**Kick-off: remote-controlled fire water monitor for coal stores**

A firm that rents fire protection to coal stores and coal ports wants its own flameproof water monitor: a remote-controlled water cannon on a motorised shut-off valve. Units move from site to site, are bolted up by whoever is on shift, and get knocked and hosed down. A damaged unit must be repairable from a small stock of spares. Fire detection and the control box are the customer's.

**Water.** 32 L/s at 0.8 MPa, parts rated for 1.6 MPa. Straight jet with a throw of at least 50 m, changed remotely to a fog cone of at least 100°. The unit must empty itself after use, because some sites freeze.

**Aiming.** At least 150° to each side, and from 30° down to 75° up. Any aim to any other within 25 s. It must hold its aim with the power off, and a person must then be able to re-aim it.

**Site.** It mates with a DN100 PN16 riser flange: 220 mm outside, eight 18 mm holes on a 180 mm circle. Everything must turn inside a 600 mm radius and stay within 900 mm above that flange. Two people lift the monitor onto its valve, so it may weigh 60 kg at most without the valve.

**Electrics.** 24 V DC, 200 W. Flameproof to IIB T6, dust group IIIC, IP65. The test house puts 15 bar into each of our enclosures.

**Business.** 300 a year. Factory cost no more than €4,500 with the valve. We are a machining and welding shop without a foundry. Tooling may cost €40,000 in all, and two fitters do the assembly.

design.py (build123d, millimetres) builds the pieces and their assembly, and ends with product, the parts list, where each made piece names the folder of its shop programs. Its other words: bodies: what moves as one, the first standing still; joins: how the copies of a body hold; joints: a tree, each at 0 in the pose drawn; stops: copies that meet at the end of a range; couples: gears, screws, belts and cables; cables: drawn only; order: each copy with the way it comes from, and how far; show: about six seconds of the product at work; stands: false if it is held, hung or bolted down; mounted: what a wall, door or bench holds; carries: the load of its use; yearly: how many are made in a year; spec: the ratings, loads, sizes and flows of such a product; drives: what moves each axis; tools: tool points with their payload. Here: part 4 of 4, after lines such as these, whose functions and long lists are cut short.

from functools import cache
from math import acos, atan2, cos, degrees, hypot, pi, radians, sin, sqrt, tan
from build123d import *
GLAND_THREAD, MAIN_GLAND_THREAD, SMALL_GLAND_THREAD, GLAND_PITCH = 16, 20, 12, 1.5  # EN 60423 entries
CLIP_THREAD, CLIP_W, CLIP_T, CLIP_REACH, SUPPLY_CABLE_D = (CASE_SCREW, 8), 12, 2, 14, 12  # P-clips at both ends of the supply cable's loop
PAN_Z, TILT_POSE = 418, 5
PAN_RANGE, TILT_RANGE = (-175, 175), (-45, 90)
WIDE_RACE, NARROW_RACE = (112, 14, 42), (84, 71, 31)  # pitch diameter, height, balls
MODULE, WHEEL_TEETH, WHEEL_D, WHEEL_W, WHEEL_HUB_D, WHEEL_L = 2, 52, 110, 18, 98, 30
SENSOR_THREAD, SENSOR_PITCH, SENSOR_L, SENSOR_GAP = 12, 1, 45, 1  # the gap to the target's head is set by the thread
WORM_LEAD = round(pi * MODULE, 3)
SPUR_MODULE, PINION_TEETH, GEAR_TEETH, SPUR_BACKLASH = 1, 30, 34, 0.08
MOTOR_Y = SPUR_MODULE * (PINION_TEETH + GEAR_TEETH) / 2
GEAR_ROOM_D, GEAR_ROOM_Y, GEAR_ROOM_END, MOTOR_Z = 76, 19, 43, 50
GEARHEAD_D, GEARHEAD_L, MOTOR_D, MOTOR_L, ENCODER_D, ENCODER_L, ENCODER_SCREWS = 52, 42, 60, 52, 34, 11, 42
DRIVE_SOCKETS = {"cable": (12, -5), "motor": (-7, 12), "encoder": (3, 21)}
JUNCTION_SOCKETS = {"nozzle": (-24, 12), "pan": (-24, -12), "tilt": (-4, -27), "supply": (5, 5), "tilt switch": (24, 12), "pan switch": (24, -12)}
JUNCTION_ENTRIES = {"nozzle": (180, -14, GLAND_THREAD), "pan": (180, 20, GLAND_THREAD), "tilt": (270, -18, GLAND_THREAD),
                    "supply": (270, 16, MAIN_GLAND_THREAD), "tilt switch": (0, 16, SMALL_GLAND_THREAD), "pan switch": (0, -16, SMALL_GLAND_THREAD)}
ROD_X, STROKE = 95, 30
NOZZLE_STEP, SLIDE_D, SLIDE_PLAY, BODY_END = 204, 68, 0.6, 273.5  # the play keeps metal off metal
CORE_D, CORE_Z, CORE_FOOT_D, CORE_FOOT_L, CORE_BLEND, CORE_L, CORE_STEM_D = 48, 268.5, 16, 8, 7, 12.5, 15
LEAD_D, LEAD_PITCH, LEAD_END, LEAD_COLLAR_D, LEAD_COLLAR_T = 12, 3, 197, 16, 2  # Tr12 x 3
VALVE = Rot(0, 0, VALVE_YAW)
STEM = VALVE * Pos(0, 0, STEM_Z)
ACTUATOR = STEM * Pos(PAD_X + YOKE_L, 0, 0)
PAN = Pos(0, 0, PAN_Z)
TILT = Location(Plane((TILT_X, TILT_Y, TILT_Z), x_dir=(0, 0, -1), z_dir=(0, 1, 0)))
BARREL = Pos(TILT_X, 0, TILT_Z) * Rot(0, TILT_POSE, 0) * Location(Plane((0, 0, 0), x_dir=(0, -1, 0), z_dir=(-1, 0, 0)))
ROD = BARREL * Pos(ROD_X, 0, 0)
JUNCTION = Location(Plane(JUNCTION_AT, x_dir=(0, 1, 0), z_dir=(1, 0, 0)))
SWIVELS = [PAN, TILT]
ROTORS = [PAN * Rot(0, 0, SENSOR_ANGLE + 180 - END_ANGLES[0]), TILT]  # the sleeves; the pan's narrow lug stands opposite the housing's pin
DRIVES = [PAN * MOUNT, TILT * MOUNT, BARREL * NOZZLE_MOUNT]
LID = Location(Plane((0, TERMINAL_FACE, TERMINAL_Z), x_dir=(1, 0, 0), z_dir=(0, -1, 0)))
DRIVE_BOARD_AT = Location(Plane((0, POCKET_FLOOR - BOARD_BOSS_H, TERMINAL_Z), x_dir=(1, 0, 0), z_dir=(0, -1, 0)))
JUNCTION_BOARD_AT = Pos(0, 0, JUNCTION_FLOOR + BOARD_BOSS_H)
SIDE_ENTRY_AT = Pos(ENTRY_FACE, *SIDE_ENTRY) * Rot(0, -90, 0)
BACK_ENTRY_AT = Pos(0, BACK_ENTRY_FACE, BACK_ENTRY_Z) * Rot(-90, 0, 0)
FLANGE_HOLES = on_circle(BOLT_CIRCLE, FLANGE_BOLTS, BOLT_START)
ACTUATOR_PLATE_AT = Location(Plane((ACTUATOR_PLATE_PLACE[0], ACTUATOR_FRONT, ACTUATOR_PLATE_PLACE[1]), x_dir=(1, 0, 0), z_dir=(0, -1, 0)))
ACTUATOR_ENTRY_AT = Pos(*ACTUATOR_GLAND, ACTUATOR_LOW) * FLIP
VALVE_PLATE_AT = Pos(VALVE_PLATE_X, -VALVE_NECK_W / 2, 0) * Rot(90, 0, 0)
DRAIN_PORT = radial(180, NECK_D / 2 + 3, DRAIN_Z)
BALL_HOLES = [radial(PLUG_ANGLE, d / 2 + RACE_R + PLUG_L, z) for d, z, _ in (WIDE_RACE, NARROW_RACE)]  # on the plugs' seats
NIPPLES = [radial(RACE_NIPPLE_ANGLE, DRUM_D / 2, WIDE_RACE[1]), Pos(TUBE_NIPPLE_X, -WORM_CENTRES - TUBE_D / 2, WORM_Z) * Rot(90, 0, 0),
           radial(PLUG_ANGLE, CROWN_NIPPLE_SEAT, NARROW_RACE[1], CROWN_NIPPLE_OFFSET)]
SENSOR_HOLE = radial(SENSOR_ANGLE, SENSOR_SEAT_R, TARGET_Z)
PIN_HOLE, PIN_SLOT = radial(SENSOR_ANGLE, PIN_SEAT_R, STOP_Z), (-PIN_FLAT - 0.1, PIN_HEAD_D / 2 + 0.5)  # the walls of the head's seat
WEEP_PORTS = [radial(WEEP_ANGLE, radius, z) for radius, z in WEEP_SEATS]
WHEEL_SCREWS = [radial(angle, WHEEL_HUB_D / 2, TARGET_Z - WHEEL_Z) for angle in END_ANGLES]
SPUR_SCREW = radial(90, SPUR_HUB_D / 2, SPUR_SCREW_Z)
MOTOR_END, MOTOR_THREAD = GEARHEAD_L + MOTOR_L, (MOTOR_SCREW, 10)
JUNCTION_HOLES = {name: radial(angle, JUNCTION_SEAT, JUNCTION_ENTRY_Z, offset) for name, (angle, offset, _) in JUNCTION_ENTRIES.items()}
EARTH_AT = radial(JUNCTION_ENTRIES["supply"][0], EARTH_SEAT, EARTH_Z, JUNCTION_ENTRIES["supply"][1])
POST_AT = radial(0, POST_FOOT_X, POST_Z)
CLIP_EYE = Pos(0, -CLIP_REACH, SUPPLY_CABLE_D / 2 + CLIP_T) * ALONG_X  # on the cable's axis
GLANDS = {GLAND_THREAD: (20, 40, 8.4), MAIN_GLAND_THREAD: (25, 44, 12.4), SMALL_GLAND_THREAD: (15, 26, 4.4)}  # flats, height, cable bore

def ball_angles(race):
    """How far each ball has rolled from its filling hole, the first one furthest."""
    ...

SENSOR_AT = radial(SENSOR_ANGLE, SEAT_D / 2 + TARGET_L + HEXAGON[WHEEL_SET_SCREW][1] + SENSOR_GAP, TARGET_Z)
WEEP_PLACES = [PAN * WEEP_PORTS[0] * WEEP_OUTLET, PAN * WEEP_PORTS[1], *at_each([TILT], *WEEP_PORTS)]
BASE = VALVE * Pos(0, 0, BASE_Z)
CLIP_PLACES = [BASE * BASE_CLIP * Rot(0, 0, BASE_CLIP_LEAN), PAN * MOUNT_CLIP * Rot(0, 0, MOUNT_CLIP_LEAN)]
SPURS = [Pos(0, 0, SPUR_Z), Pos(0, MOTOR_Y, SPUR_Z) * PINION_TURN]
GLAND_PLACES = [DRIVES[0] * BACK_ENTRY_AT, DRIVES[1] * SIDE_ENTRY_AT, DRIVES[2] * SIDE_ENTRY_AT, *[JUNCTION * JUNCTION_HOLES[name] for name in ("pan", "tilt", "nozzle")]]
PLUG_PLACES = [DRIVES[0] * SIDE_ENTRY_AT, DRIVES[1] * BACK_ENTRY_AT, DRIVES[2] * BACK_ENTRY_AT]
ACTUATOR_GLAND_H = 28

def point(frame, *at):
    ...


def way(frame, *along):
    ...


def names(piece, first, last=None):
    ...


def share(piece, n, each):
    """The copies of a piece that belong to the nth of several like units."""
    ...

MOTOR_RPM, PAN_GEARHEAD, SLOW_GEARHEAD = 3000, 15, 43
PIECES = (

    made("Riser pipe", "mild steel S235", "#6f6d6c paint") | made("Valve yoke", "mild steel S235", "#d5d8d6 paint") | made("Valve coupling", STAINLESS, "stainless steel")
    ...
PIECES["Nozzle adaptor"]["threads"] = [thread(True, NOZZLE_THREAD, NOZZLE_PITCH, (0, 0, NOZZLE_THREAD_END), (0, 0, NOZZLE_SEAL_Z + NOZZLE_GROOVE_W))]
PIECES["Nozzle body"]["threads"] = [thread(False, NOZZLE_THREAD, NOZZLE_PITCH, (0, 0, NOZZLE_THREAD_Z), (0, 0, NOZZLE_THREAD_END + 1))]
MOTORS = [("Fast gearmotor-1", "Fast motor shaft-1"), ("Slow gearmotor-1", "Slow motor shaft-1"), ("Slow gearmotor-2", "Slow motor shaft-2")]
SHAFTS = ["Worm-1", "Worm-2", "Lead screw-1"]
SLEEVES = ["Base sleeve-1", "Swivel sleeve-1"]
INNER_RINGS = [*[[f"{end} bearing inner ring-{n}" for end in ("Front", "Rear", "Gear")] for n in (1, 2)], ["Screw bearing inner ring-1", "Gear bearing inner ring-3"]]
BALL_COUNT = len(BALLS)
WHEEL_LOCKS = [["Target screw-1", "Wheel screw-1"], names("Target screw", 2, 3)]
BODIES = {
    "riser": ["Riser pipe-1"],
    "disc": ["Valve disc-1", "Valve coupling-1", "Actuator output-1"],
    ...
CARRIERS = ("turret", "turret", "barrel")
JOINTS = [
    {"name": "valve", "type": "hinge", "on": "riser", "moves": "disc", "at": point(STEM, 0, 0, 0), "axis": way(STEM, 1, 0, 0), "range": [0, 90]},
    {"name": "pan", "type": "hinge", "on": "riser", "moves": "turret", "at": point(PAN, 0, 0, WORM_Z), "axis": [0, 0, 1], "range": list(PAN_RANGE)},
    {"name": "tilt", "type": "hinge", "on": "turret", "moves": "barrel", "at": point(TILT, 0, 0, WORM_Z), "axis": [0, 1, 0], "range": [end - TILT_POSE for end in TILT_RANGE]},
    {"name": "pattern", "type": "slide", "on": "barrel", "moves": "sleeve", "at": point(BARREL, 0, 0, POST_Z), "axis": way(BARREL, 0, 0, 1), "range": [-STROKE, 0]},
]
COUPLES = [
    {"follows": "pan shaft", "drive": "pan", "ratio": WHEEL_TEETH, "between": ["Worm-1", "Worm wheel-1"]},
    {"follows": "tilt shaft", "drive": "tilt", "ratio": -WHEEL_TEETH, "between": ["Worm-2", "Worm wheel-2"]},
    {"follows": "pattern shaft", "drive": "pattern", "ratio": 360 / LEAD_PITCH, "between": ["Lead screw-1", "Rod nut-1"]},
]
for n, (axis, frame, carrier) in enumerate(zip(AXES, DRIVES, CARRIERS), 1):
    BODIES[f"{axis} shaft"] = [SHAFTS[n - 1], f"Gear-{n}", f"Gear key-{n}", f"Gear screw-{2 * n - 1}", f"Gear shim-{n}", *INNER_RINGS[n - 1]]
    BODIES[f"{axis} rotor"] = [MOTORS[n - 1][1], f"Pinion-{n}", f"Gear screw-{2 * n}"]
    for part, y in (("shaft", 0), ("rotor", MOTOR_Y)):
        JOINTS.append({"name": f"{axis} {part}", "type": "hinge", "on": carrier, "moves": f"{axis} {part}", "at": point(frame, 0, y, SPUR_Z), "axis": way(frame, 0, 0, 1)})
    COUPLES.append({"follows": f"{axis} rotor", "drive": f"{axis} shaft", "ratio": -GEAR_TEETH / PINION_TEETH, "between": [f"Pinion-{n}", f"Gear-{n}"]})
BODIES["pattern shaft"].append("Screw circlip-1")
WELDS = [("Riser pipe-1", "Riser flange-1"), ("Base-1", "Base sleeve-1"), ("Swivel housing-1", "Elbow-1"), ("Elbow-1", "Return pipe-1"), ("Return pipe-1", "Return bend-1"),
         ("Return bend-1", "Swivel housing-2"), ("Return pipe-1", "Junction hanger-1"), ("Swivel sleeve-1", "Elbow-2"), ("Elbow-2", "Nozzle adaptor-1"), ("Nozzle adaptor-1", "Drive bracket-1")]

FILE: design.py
JOINS = [*[[a, b, "weld"] for a, b in WELDS], ["Actuator plate-1", "Actuator case-1", "glue"], ["Valve plate-1", "Valve body-1", "glue"], ["Rod nut-1", "Push rod-1", "press"],
         *[[f"Shaft {piece}-{n}", f"Gear cover-{n}", "press"] for n in (1, 2, 3) for piece in ("bush", "seal")],
         *[[f"Housing stop pin-{n}", f"Swivel housing-{n}", "press"] for n in (1, 2)],
         *[[rivet, f"Terminal lid-{n}", "press"] for n in (1, 2, 3) for rivet in share("Plate rivet", n, 4)],
         *[[ring, shaft, "press"] for shaft, rings in zip(SHAFTS, INNER_RINGS) for ring in rings],
         *[[f"Front bearing outer ring-{n}", f"Swivel housing-{n}", "press"] for n in (1, 2)]]


# ---------------------------------------------------------------- order of assembly
def put(copies, frame=None, along=(0, 0, 1), travel=30, **more):
    step = {"put": [copies] if isinstance(copies, str) else list(copies)}
    return step if frame is None else step | {"from": way(frame, *along), "travel": travel, **more}


def group(name, steps, *how, **more):
    return [{"group": name, "steps": steps}, put("@" + name, *how, **more)]


BACK, WORLD = (0, 0, -1), Location()


def round_flange(copies, lift, ways=FLANGE_HOLES):
    """Fasteners that come in from the side, above or below their holes."""
    return [{"put": [copy], "path": [[0, 0, lift], way(VALVE, 2 * x, 2 * y, 0)]} for copy, (x, y) in zip(copies, ways)]


def dress_sleeve(n):
    rotor = ROTORS[n - 1]
    screws = [put(screw, rotor * place, travel=10) for screw, place in zip(WHEEL_LOCKS[n - 1], WHEEL_SCREWS)]
    return [put(f"Dust seal-{n}", rotor, travel=95), put(f"Wheel key-{n}", rotor, (1, 0, 0), 8), put(f"Worm wheel-{n}", rotor, travel=65), *screws,
            put(f"Water seal-{n}", rotor, travel=15)]


def bearing(end, n, travel, drive=None):
    return put([f"{end} bearing inner ring-{n}", f"{end} bearing outer ring-{n}"], drive or DRIVES[n - 1], travel=travel)


def close_swivel(n):
    """Balls one by one through their holes, then plugs, worm, rear bearing and shim, nipples, stop pin and switch."""
    swivel, balls, steps = SWIVELS[n - 1], iter(share("Ball", n, BALL_COUNT)), []
    for race, hole, plug in zip((WIDE_RACE, NARROW_RACE), BALL_HOLES, share("Ball plug", n, 2)):
        for angle in ball_angles(race):
            rolled = {"turn": {"at": point(swivel, 0, 0, 0), "axis": way(swivel, 0, 0, 1), "angle": -angle}} if angle else {}
            steps.append(put(next(balls), swivel * hole, travel=35, **rolled))
        steps.append(put(plug, swivel * hole))
    drive = DRIVES[n - 1]
    return [*steps, put(f"Worm-{n}", drive, travel=140, lead=WORM_LEAD, at=point(drive, 0, 0, 0)), bearing("Rear", n, 70), put(f"Bearing shim-{n}", drive, travel=60),
            put(f"Worm plug-{n}", drive, BACK, 10), *[put(nipple, swivel * place, travel=10) for nipple, place in zip(share("Grease nipple", n, len(NIPPLES)), NIPPLES)],
            put(f"Housing stop pin-{n}", swivel * PIN_HOLE, travel=20), put(f"Limit switch-{n}", swivel * SENSOR_HOLE), put(f"Switch nut-{n}", swivel * SENSOR_HOLE, travel=40)]


def fit_cover(n):
    drive = DRIVES[n - 1]
    cover = [put(f"Gear cover-{n}"), put(f"Shaft bush-{n}", drive), put(f"Shaft seal-{n}", drive, BACK, 10), put(f"Pilot ring-{n}", drive, BACK, 10),
             put(f"Gear cover ring-{n}", drive, travel=10)]
    return group(f"gear cover {n}", cover, drive, travel=60)


def fit_drive(n):
    drive, (case, shaft) = DRIVES[n - 1], MOTORS[n - 1]
    motor = [put([case, shaft]), put(f"Pinion-{n}", drive, BACK, 25), put(f"Gear screw-{2 * n}", drive * SPURS[1] * SPUR_SCREW, travel=10),
             put(f"Encoder-{n}", drive, travel=10), put(share("Encoder screw", n, 2), drive, travel=15)]
    box = [put(f"Drive box-{n}"), *group(f"motor {n}", motor, drive, travel=150), put(share("Motor screw", n, 4), drive, BACK, 55),
           put(f"Drive board-{n}", drive * LID, travel=40), put(share("Board screw", n, 4), drive * LID, travel=40),
           put(f"Cable gland-{n}", GLAND_PLACES[n - 1], travel=15), put(f"Entry plug-{n}", PLUG_PLACES[n - 1], travel=15),
           *group(f"end cover {n}", [put(f"End cover-{n}"), put(f"End cover ring-{n}", drive, BACK, 10)], drive, travel=15), put(share("End screw", n, 4), drive, travel=20),
           *group(f"lid {n}", [put(f"Terminal lid-{n}"), put(f"Terminal lid ring-{n}", drive * LID, BACK, 5), put(f"Rating plate-{n}", drive * LID, travel=5),
                               put(share("Plate rivet", n, 4), drive * LID, travel=8)], drive * LID, travel=10), put(share("Lid screw", n, 4), drive * LID, travel=25)]
    return [bearing("Gear", n, 30), put(f"Gear shim-{n}", drive, travel=20), put(f"Gear key-{n}", drive, (1, 0, 0), 5), put(f"Gear-{n}", drive, travel=25),
            put(f"Gear screw-{2 * n - 1}", drive * SPURS[0] * SPUR_SCREW, travel=10), *group(f"drive {n}", box, drive, travel=40),
            put(share("Foot screw", n, 2), drive, BACK, 32), put(share("Ear screw", n, 2), drive, travel=22)]


JUNCTION_GLANDS = dict(zip(("pan", "tilt", "nozzle", "supply", "pan switch", "tilt switch"), (*names("Cable gland", 4, 6), "Supply gland-1", *names("Switch gland", 1, 2))))
# Each weldment is pressure-tested and painted before anything is fitted to it, and each box is wired before its covers go on; the list holds the pieces only
ORDER = [
    put("Riser pipe-1"), put("Riser flange-1", WORLD), put("Flange gasket-1", WORLD),
    *group("valve", [put(["Valve body-1", "Valve disc-1"]), put("Valve plate-1", STEM * VALVE_PLATE_AT, travel=5), put("Valve yoke-1", STEM, (1, 0, 0)),
                     put(names("Yoke bolt", 1, 4), STEM, (1, 0, 0), 18), put("Valve coupling-1", STEM, (1, 0, 0), 35),
                     *group("actuator", [put(["Actuator case-1", "Actuator output-1"]), put("Actuator plate-1", ACTUATOR * ACTUATOR_PLATE_AT, travel=5),
                                         put("Actuator gland-1", ACTUATOR * ACTUATOR_ENTRY_AT, travel=15)], STEM, (1, 0, 0)),
                     put(names("Yoke bolt", 5, 8), STEM, (-1, 0, 0), 18)], WORLD),
    put(names("Flange stud", 1, 8), WORLD, BACK, 65), *round_flange(names("Flange nut", 1, 8), 20),
    put(names("Flange washer", 1, 8), WORLD, BACK, 55), put(names("Flange nut", 9, 16), WORLD, BACK, 55), put("Flange gasket-2", WORLD),
    *group("monitor", [
        put("Base-1"), put("Base sleeve-1", WORLD), *dress_sleeve(1),
        *group("waterway", [put("Return bend-1"), put("Return pipe-1", WORLD, (0, -1, 0)), put("Junction hanger-1", WORLD, (1, 0, 0)), put("Elbow-1", WORLD, (0, -1, 0)),
                            put("Swivel housing-1", PAN, BACK), put("Swivel housing-2", TILT, BACK), bearing("Front", 1, 140), bearing("Front", 2, 140)], WORLD, travel=100),
        *close_swivel(1),
        *group("barrel", [put("Elbow-2"), put("Swivel sleeve-1", TILT), put("Nozzle adaptor-1", BARREL), put("Drive bracket-1", BARREL, (1, 0, 0)), *dress_sleeve(2)], TILT, BACK, 95),
        *close_swivel(2), put("Weep elbow-1", PAN * WEEP_PORTS[0], travel=6), *[put(f"Weep valve-{n}", place, travel=10) for n, place in enumerate(WEEP_PLACES, 1)],
        *fit_cover(1), *fit_drive(1), *fit_cover(2), *fit_drive(2), *fit_cover(3), put(names("Cover screw", 1, 2), BARREL, travel=22),
        put("Bearing spacer-1", BARREL, travel=10),
        *group("lead screw", [put("Lead screw-1"), bearing("Screw", 1, 70, DRIVES[2]), put("Screw circlip-1", DRIVES[2], (-1, 0, 0), 15)], BARREL, travel=60),
        *group("rod", [put("Push rod-1"), put("Rod nut-1", BARREL, BACK, 25)], BARREL, travel=30, lead=LEAD_PITCH, at=point(ROD, 0, 0, 0)),
        *group("guide", [put("Rod guide-1"), put("Rod wiper-1", BARREL, travel=12)], BARREL, travel=130), put(names("Guide screw", 1, 4), BARREL, travel=15),
        *fit_drive(3), put(names("Ear nut", 1, 2), BARREL, travel=10), put("Post-1", BARREL * POST_AT, BACK, 14), put("Adaptor seal-1", BARREL, travel=20),
        *group("nozzle", [put("Nozzle body-1"), put("Core support-1", BARREL, BACK, 65), put("Core stem-1", BARREL, travel=130), put("Stem nut-1", BARREL, BACK, 30),
                          put("Core shim-1", BARREL), put("Core-1", BARREL), put("Core nut-1", BARREL, travel=15), put("Sleeve seal-1", BARREL),
                          *[put(f"{end} wear band-1") | {"in_place": "wound"} for end in ("Rear", "Front")]], BARREL, travel=25),
        *group("sleeve", [put("Pattern sleeve-1"), put("Skirt wiper-1", BARREL, BACK, 6)], BARREL, travel=110),
        put("Post washer-1", BARREL * POST_AT, travel=10), put("Post screw-1", BARREL * POST_AT, travel=75),
        *group("junction box", [put("Junction box-1"), put("Junction board-1", JUNCTION, travel=80), put(share("Board screw", 4, 4), JUNCTION, travel=80),
                                *[put(copy, JUNCTION * JUNCTION_HOLES[name], travel=15) for name, copy in JUNCTION_GLANDS.items()],
                                put("Earth washer-1", JUNCTION * EARTH_AT, travel=5), put("Earth screw-1", JUNCTION * EARTH_AT, travel=10),
                                *group("junction lid", [put("Junction lid-1"), put("Junction lid ring-1", JUNCTION, BACK, 5)], JUNCTION, travel=10),
                                put(names("Junction lid screw", 1, 4), JUNCTION, travel=35)], JUNCTION, travel=20),
        put(names("Junction screw", 1, 4), JUNCTION, BACK, 14),
        *[put(f"{piece}-{n}", place, travel=10) for n, place in enumerate(CLIP_PLACES, 1) for piece in ("Cable clip", "Clip screw")],
    ], WORLD),
    *round_flange(names("Flange bolt", 1, 8), 72, [(x, -abs(y) if x < -abs(y) else y) for x, y in FLANGE_HOLES]),
    *round_flange(names("Flange washer", 9, 16), -28), *round_flange(names("Flange nut", 17, 24), -25), put("Drain valve-1", BASE * DRAIN_PORT, travel=15),
]


# ---------------------------------------------------------------- cables
def via(body, frame, at, along):
    return [body, point(frame, *at), [round(v, 4) for v in Vector(way(frame, *along)).normalized()]]


def cable(d, *through, finish="black rubber"):
    return {"d": d, "finish": finish, "through": list(through)}


def entering(body, entry, thread_size, inside):
    """A cable's way in through a gland, to where its sheath ends."""
    return [via(body, entry, (0, 0, GLANDS[thread_size][1] + 2), BACK), via(body, entry, (0, 0, -inside), BACK)]


def leaving(*gland_way):
    return [[body, at, [-v for v in along]] for body, at, along in reversed(entering(*gland_way))]


def into_junction(name):
    return entering("turret", JUNCTION * JUNCTION_HOLES[name], JUNCTION_ENTRIES[name][2], 12)


def junction_cores(name):
    socket = via("turret", JUNCTION * JUNCTION_BOARD_AT, (*JUNCTION_SOCKETS[name], 12), BACK)
    return cable(3 if "switch" in name else 4, into_junction(name)[-1], socket, finish="grey plastic")


def drive_leads(n):
    """Inside a drive: the cable's cores to the terminal strip, and the leads of motor and encoder to their sockets."""
    body, drive, board = CARRIERS[n - 1], DRIVES[n - 1], DRIVES[n - 1] * DRIVE_BOARD_AT
    (strip_x, strip_y), (motor_x, motor_y), (encoder_x, encoder_y) = DRIVE_SOCKETS.values()
    strip = via(body, board, (strip_x - 3, strip_y, 5), (1, 0, 0))
    if n == 1:
        cores = [via(body, drive * BACK_ENTRY_AT, (0, 0, -10), BACK), via(body, drive, (-12, 58, 148), (-0.6, -1, 0.3)), via(body, drive, (-21, MOTOR_Y, 152), (0, -1, 0)),
                 via(body, drive, (-12, 4, 148), (0.5, -1, -0.3)), via(body, drive, (-1, -21, 128), (0.1, -0.5, -1)), via(body, drive, (-3, -30, 104), (-0.1, 0.1, -1)), strip]
    else:
        cores = [via(body, drive * SIDE_ENTRY_AT, (0, 0, -20), BACK), strip]
    return [cable(3.5, *cores, finish="grey plastic"),
            cable(3, via(body, drive, (motor_x, MOTOR_Y - MOTOR_D / 2 + 0.8, MOTOR_Z + MOTOR_END - 4), (0, -1, 0)), via(body, drive, (motor_x + 1, -17, 126), (0, -0.2, -1)),
                  via(body, board, (motor_x, motor_y + 4, 5), (0, -1, 0)), finish="red plastic"),
            cable(2.5, via(body, drive, (encoder_x, MOTOR_Y - ENCODER_D / 2 + 1, MOTOR_Z + MOTOR_END + 4), (0, -1, 0)), via(body, drive, (encoder_x + 1, -8, 142), (0, -1, -1)),
                  via(body, board, (encoder_x, encoder_y + 2, 5), (0, -1, 0)), finish="blue plastic")]


def free(body, *course):
    return [via(body, WORLD, at, along) for at, along in course]


def from_switch(n):
    return via("turret", SWIVELS[n - 1] * SENSOR_AT, (0, 0, SENSOR_L), (0, 0, 1))


def through_clip(n):
    """Up through the clip on the base (1), or down through the one on the pan's mount (2)."""
    body, sense = (("riser", -1), ("turret", 1))[n - 1]
    return [via(body, CLIP_PLACES[n - 1] * CLIP_EYE, (0, 0, sense * z), (0, 0, sense)) for z in (-CLIP_W / 2, CLIP_W / 2)]


CONDUIT = free("riser", ((274, 58, 5), (-0.5, 0, 0.85)), ((124, 58, 244), (-0.5, 0, 0.85)))

# Electrics. The wall control box (left out) has a 24 V DC 15 A supply, the controller, four reversing drivers with current limits,
# their fuses, and the stop button, whose contactor cuts the drivers' rail. A driver at rest shorts its motor, which brakes it.
# All on the monitor is SELV. Its metal is bonded to earth by the supply cable's braid, through the gland and the junction box's earth screw.
#   Motor rail, 24 V switched: pan 3.3 A rated and limited to 7 A, tilt 3.3 A and 4 A, nozzle 3.3 A and limited to 0.7 A. Each motor has its own pair
#   of 1.5 mm2 in the supply cable and of 1 mm2 in its drive's cable.
#   Sensor rail, 24 V 0.5 A, fused again on the junction board: three encoders (one RS-485 pair) and two flameproof limit switches (one input each).
#   Supply cable, 12 cores: control box to the junction board. Drive cables, 6 cores: junction board to each drive board, which feeds motor and encoder.
#   Switch cables, 3 cores: junction board to the pan and tilt limit switches. The nozzle's ends are found by count and current.
#   Valve actuator, 24 V 0.7 A, its motor and end switches in its own certified flameproof case: its own cable from the control box, through a flameproof gland.
# The worms and the lead screw lock themselves, so there are no brakes.
# The supply cable's loop stands behind the neck, 600 long between its clips: out from the base, round the tilt drive's cable and back under the junction box.
# It and the nozzle cable's loop (560 long, over a span of 440 at most) hang free; their points are fixed to bodies
# Woven polyamide sleeves, 1 thick, cover every cable to the junction box, as far as its clips and glands; they are drawn as a finish, without their thickness
SLEEVED = "black plastic"
CABLES = [
    cable(8, *leaving("barrel", GLAND_PLACES[2], GLAND_THREAD, 20), *free("barrel", ((-235, -214, 566), (0.05, 0, -1))),
          *free("turret", ((-139, -130, 494), (1, 0.5, -0.1)), ((0, -76, 512), (1, 0.45, 0.36)), ((88, -36, 552), (1, 0.5, 0.42))), *into_junction("nozzle"), finish=SLEEVED),
    cable(8, *leaving("turret", GLAND_PLACES[0], GLAND_THREAD, 10),
          *free("turret", ((234, 94, 495), (0, 0, 1)), ((230, 54, 594), (-0.1, -0.25, 1)), ((207, 24, 652), (-1, -0.7, 0)), ((168, -2, 600), (-0.35, -0.2, -1))), *into_junction("pan"), finish=SLEEVED),
    cable(8, *leaving("turret", GLAND_PLACES[1], GLAND_THREAD, 20),
          *free("turret", ((-66, 275, 408), (1, 0, -0.6)), ((46, 209, 384), (1, -0.8, 0))), *into_junction("tilt"), finish=SLEEVED),
    cable(SUPPLY_CABLE_D, *CONDUIT, *free("riser", ((115, 52, 274), (0, -0.4, 1))), *through_clip(1),
          *free("riser", ((59, 119, 358), (-0.55, 0.8, 0.15)), ((15, 199, 372), (-0.3, 0.9, 0.35))),
          *free("turret", ((14, 263, 437), (0.35, 0.2, 0.9)), ((59, 226, 499), (0.5, -0.8, 0.3)), ((95, 140, 504), (0.25, -0.95, -0.05)), ((110, 56, 480), (0, -0.75, -0.65))),
          *through_clip(2), *free("turret", ((103, 78, 366), (0.45, 0.9, -0.05)), ((131, 134, 420), (0.1, 0.15, 1))), *into_junction("supply"), finish=SLEEVED),
    cable(21, *CONDUIT),  # conduit
    cable(3, via("turret", JUNCTION * EARTH_AT, (-4, 0, 1), (-1, 0, 0.2)), via("turret", JUNCTION * EARTH_AT, (-22, 0, 7), (-1, 0, 0)),
          via("turret", JUNCTION * JUNCTION_HOLES["supply"], (11, 0, 3), (-1, 0, -0.2)), finish="#a8b820 plastic"),  # earth lead
    cable(4, from_switch(1), *free("turret", ((-10, 150, 490), (1, 0.5, 0.2)), ((100, 222, 535), (1, 0.1, 0.2))), *into_junction("pan switch"), finish=SLEEVED),
    cable(4, from_switch(2), *free("turret", ((-276, 173, 712), (0.8, 0.3, 0.6)), ((-205, 232, 695), (0.4, 1, -0.5)), ((-95, 327, 670), (1, 0, 0)), ((60, 278, 634), (1, -0.4, -0.5))),
          *into_junction("tilt switch"), finish=SLEEVED),
    cable(8, via("riser", ACTUATOR * ACTUATOR_ENTRY_AT, (0, 0, -20), (0, 0, 1)), via("riser", ACTUATOR * ACTUATOR_ENTRY_AT, (0, 0, ACTUATOR_GLAND_H + 2), (0, 0, 1)),
          via("riser", VALVE, (280, -20, 77), (0.1, 0, -1))),
    cable(28, via("riser", VALVE, (207, -20, 14), (0.1, 0, 1)), via("riser", VALVE, (276, -20, 64), (1, 0, 0)), via("riser", VALVE, (370, -20, 14), (1, 0, -0.8))),  # conduit
    *[junction_cores(name) for name in JUNCTION_ENTRIES],
    *[lead for n in (1, 2, 3) for lead in drive_leads(n)],
]

SPUR_RATIO = GEAR_TEETH / PINION_TEETH
JET_NEWTONS = 1300  # 32 L/s leaving at 40 m/s

product = {
    "name": "Flameproof electric fire water monitor",
    "yearly": 300,
    "pieces": PIECES,
    "bodies": BODIES,
    "joins": JOINS,
    "joints": JOINTS,
    "couples": COUPLES,
    "stops": [*[{"joint": "pan", "at": end, "between": ["Housing stop pin-1", SLEEVES[0]]} for end in PAN_RANGE],
              *[{"joint": "tilt", "at": end - TILT_POSE, "between": [SLEEVES[1], "Housing stop pin-2"]} for end in TILT_RANGE],
              {"joint": "pattern", "at": -STROKE, "between": ["Pattern sleeve-1", "Nozzle body-1"]}, {"joint": "pattern", "at": 0, "between": ["Rod nut-1", "Rod guide-1"]}],
    # Pan and tilt: 0.19 N m at the motor, through gearhead (0.81 or 0.73), spur pair (0.95) and worm (0.4). The jet turns neither axis; the pan needs 25 N m for seals, balls and inertia.
    # Pattern: 0.19 N m at the motor would give 4750 N; its driver holds it to 800. Seal, wiper and wear bands ask about 300.
    "drives": [
        {"joint": "valve", "by": ["Actuator case-1", "Actuator output-1"], "rated": 100, "peak": 120, "speed": 3},
        {"joint": "pan", "by": list(MOTORS[0]), "rated": 51, "peak": 110, "speed": round(6 * MOTOR_RPM / PAN_GEARHEAD / SPUR_RATIO / WHEEL_TEETH)},
        {"joint": "tilt", "by": list(MOTORS[1]), "rated": 130, "peak": 160, "speed": round(6 * MOTOR_RPM / SLOW_GEARHEAD / SPUR_RATIO / WHEEL_TEETH)},
        {"joint": "pattern", "by": list(MOTORS[2]), "rated": 800, "peak": 800, "speed": round(MOTOR_RPM / 60 / SLOW_GEARHEAD / SPUR_RATIO * LEAD_PITCH)},
    ],
    "tools": [{"on": "Nozzle body-1", "at": point(BARREL, 0, 0, BODY_END), "payload_kg": 1}],
    "cables": CABLES,
    "order": ORDER,
    "show": [{"move": {"pan": 90, "tilt": 35}, "seconds": 1.6}, {"move": {"valve": 90}, "seconds": 0.8}, {"move": {"pan": -45, "tilt": -20}, "seconds": 2.4},
             {"move": {"pattern": -STROKE, "tilt": 60}, "seconds": 1.2}, {"move": {"pan": 0, "tilt": 0, "pattern": 0, "valve": 0}, "seconds": 1.8}],
    "carries": [{"on": ["Nozzle body-1"], "newtons": JET_NEWTONS, "way": way(BARREL, *BACK)}],
    "stands": False,
    "mounted": ["Riser pipe-1"],
    "spec": {
        "grams": 72000,  # an estimate: 45 kg of monitor, 18 kg of valve and actuator, 9 kg of riser and bolts
        "volts": 24, "watts": 200, "ip": 65,
        "mates": [["Base-1", "PCD 180"]],
        "loads": [{"in": copy, "bar": 16} for copy in ("Base-1", *SLEEVES, "Swivel housing-1", "Elbow-1", "Return pipe-1", "Return bend-1", "Nozzle adaptor-1", "Nozzle body-1")],
        # The narrowest way is no bore but the ring between lip and core, 7 wide
        "flows": [{"of": "water", "bar": 8, "in": [0, 0, 10], "out": point(BARREL, 0, (CORE_D + SLIDE_D) / 4, CORE_Z + CORE_L), "open": {"valve": 90}, "shut": {"valve": 0}, "bore": 6}],
    },
}
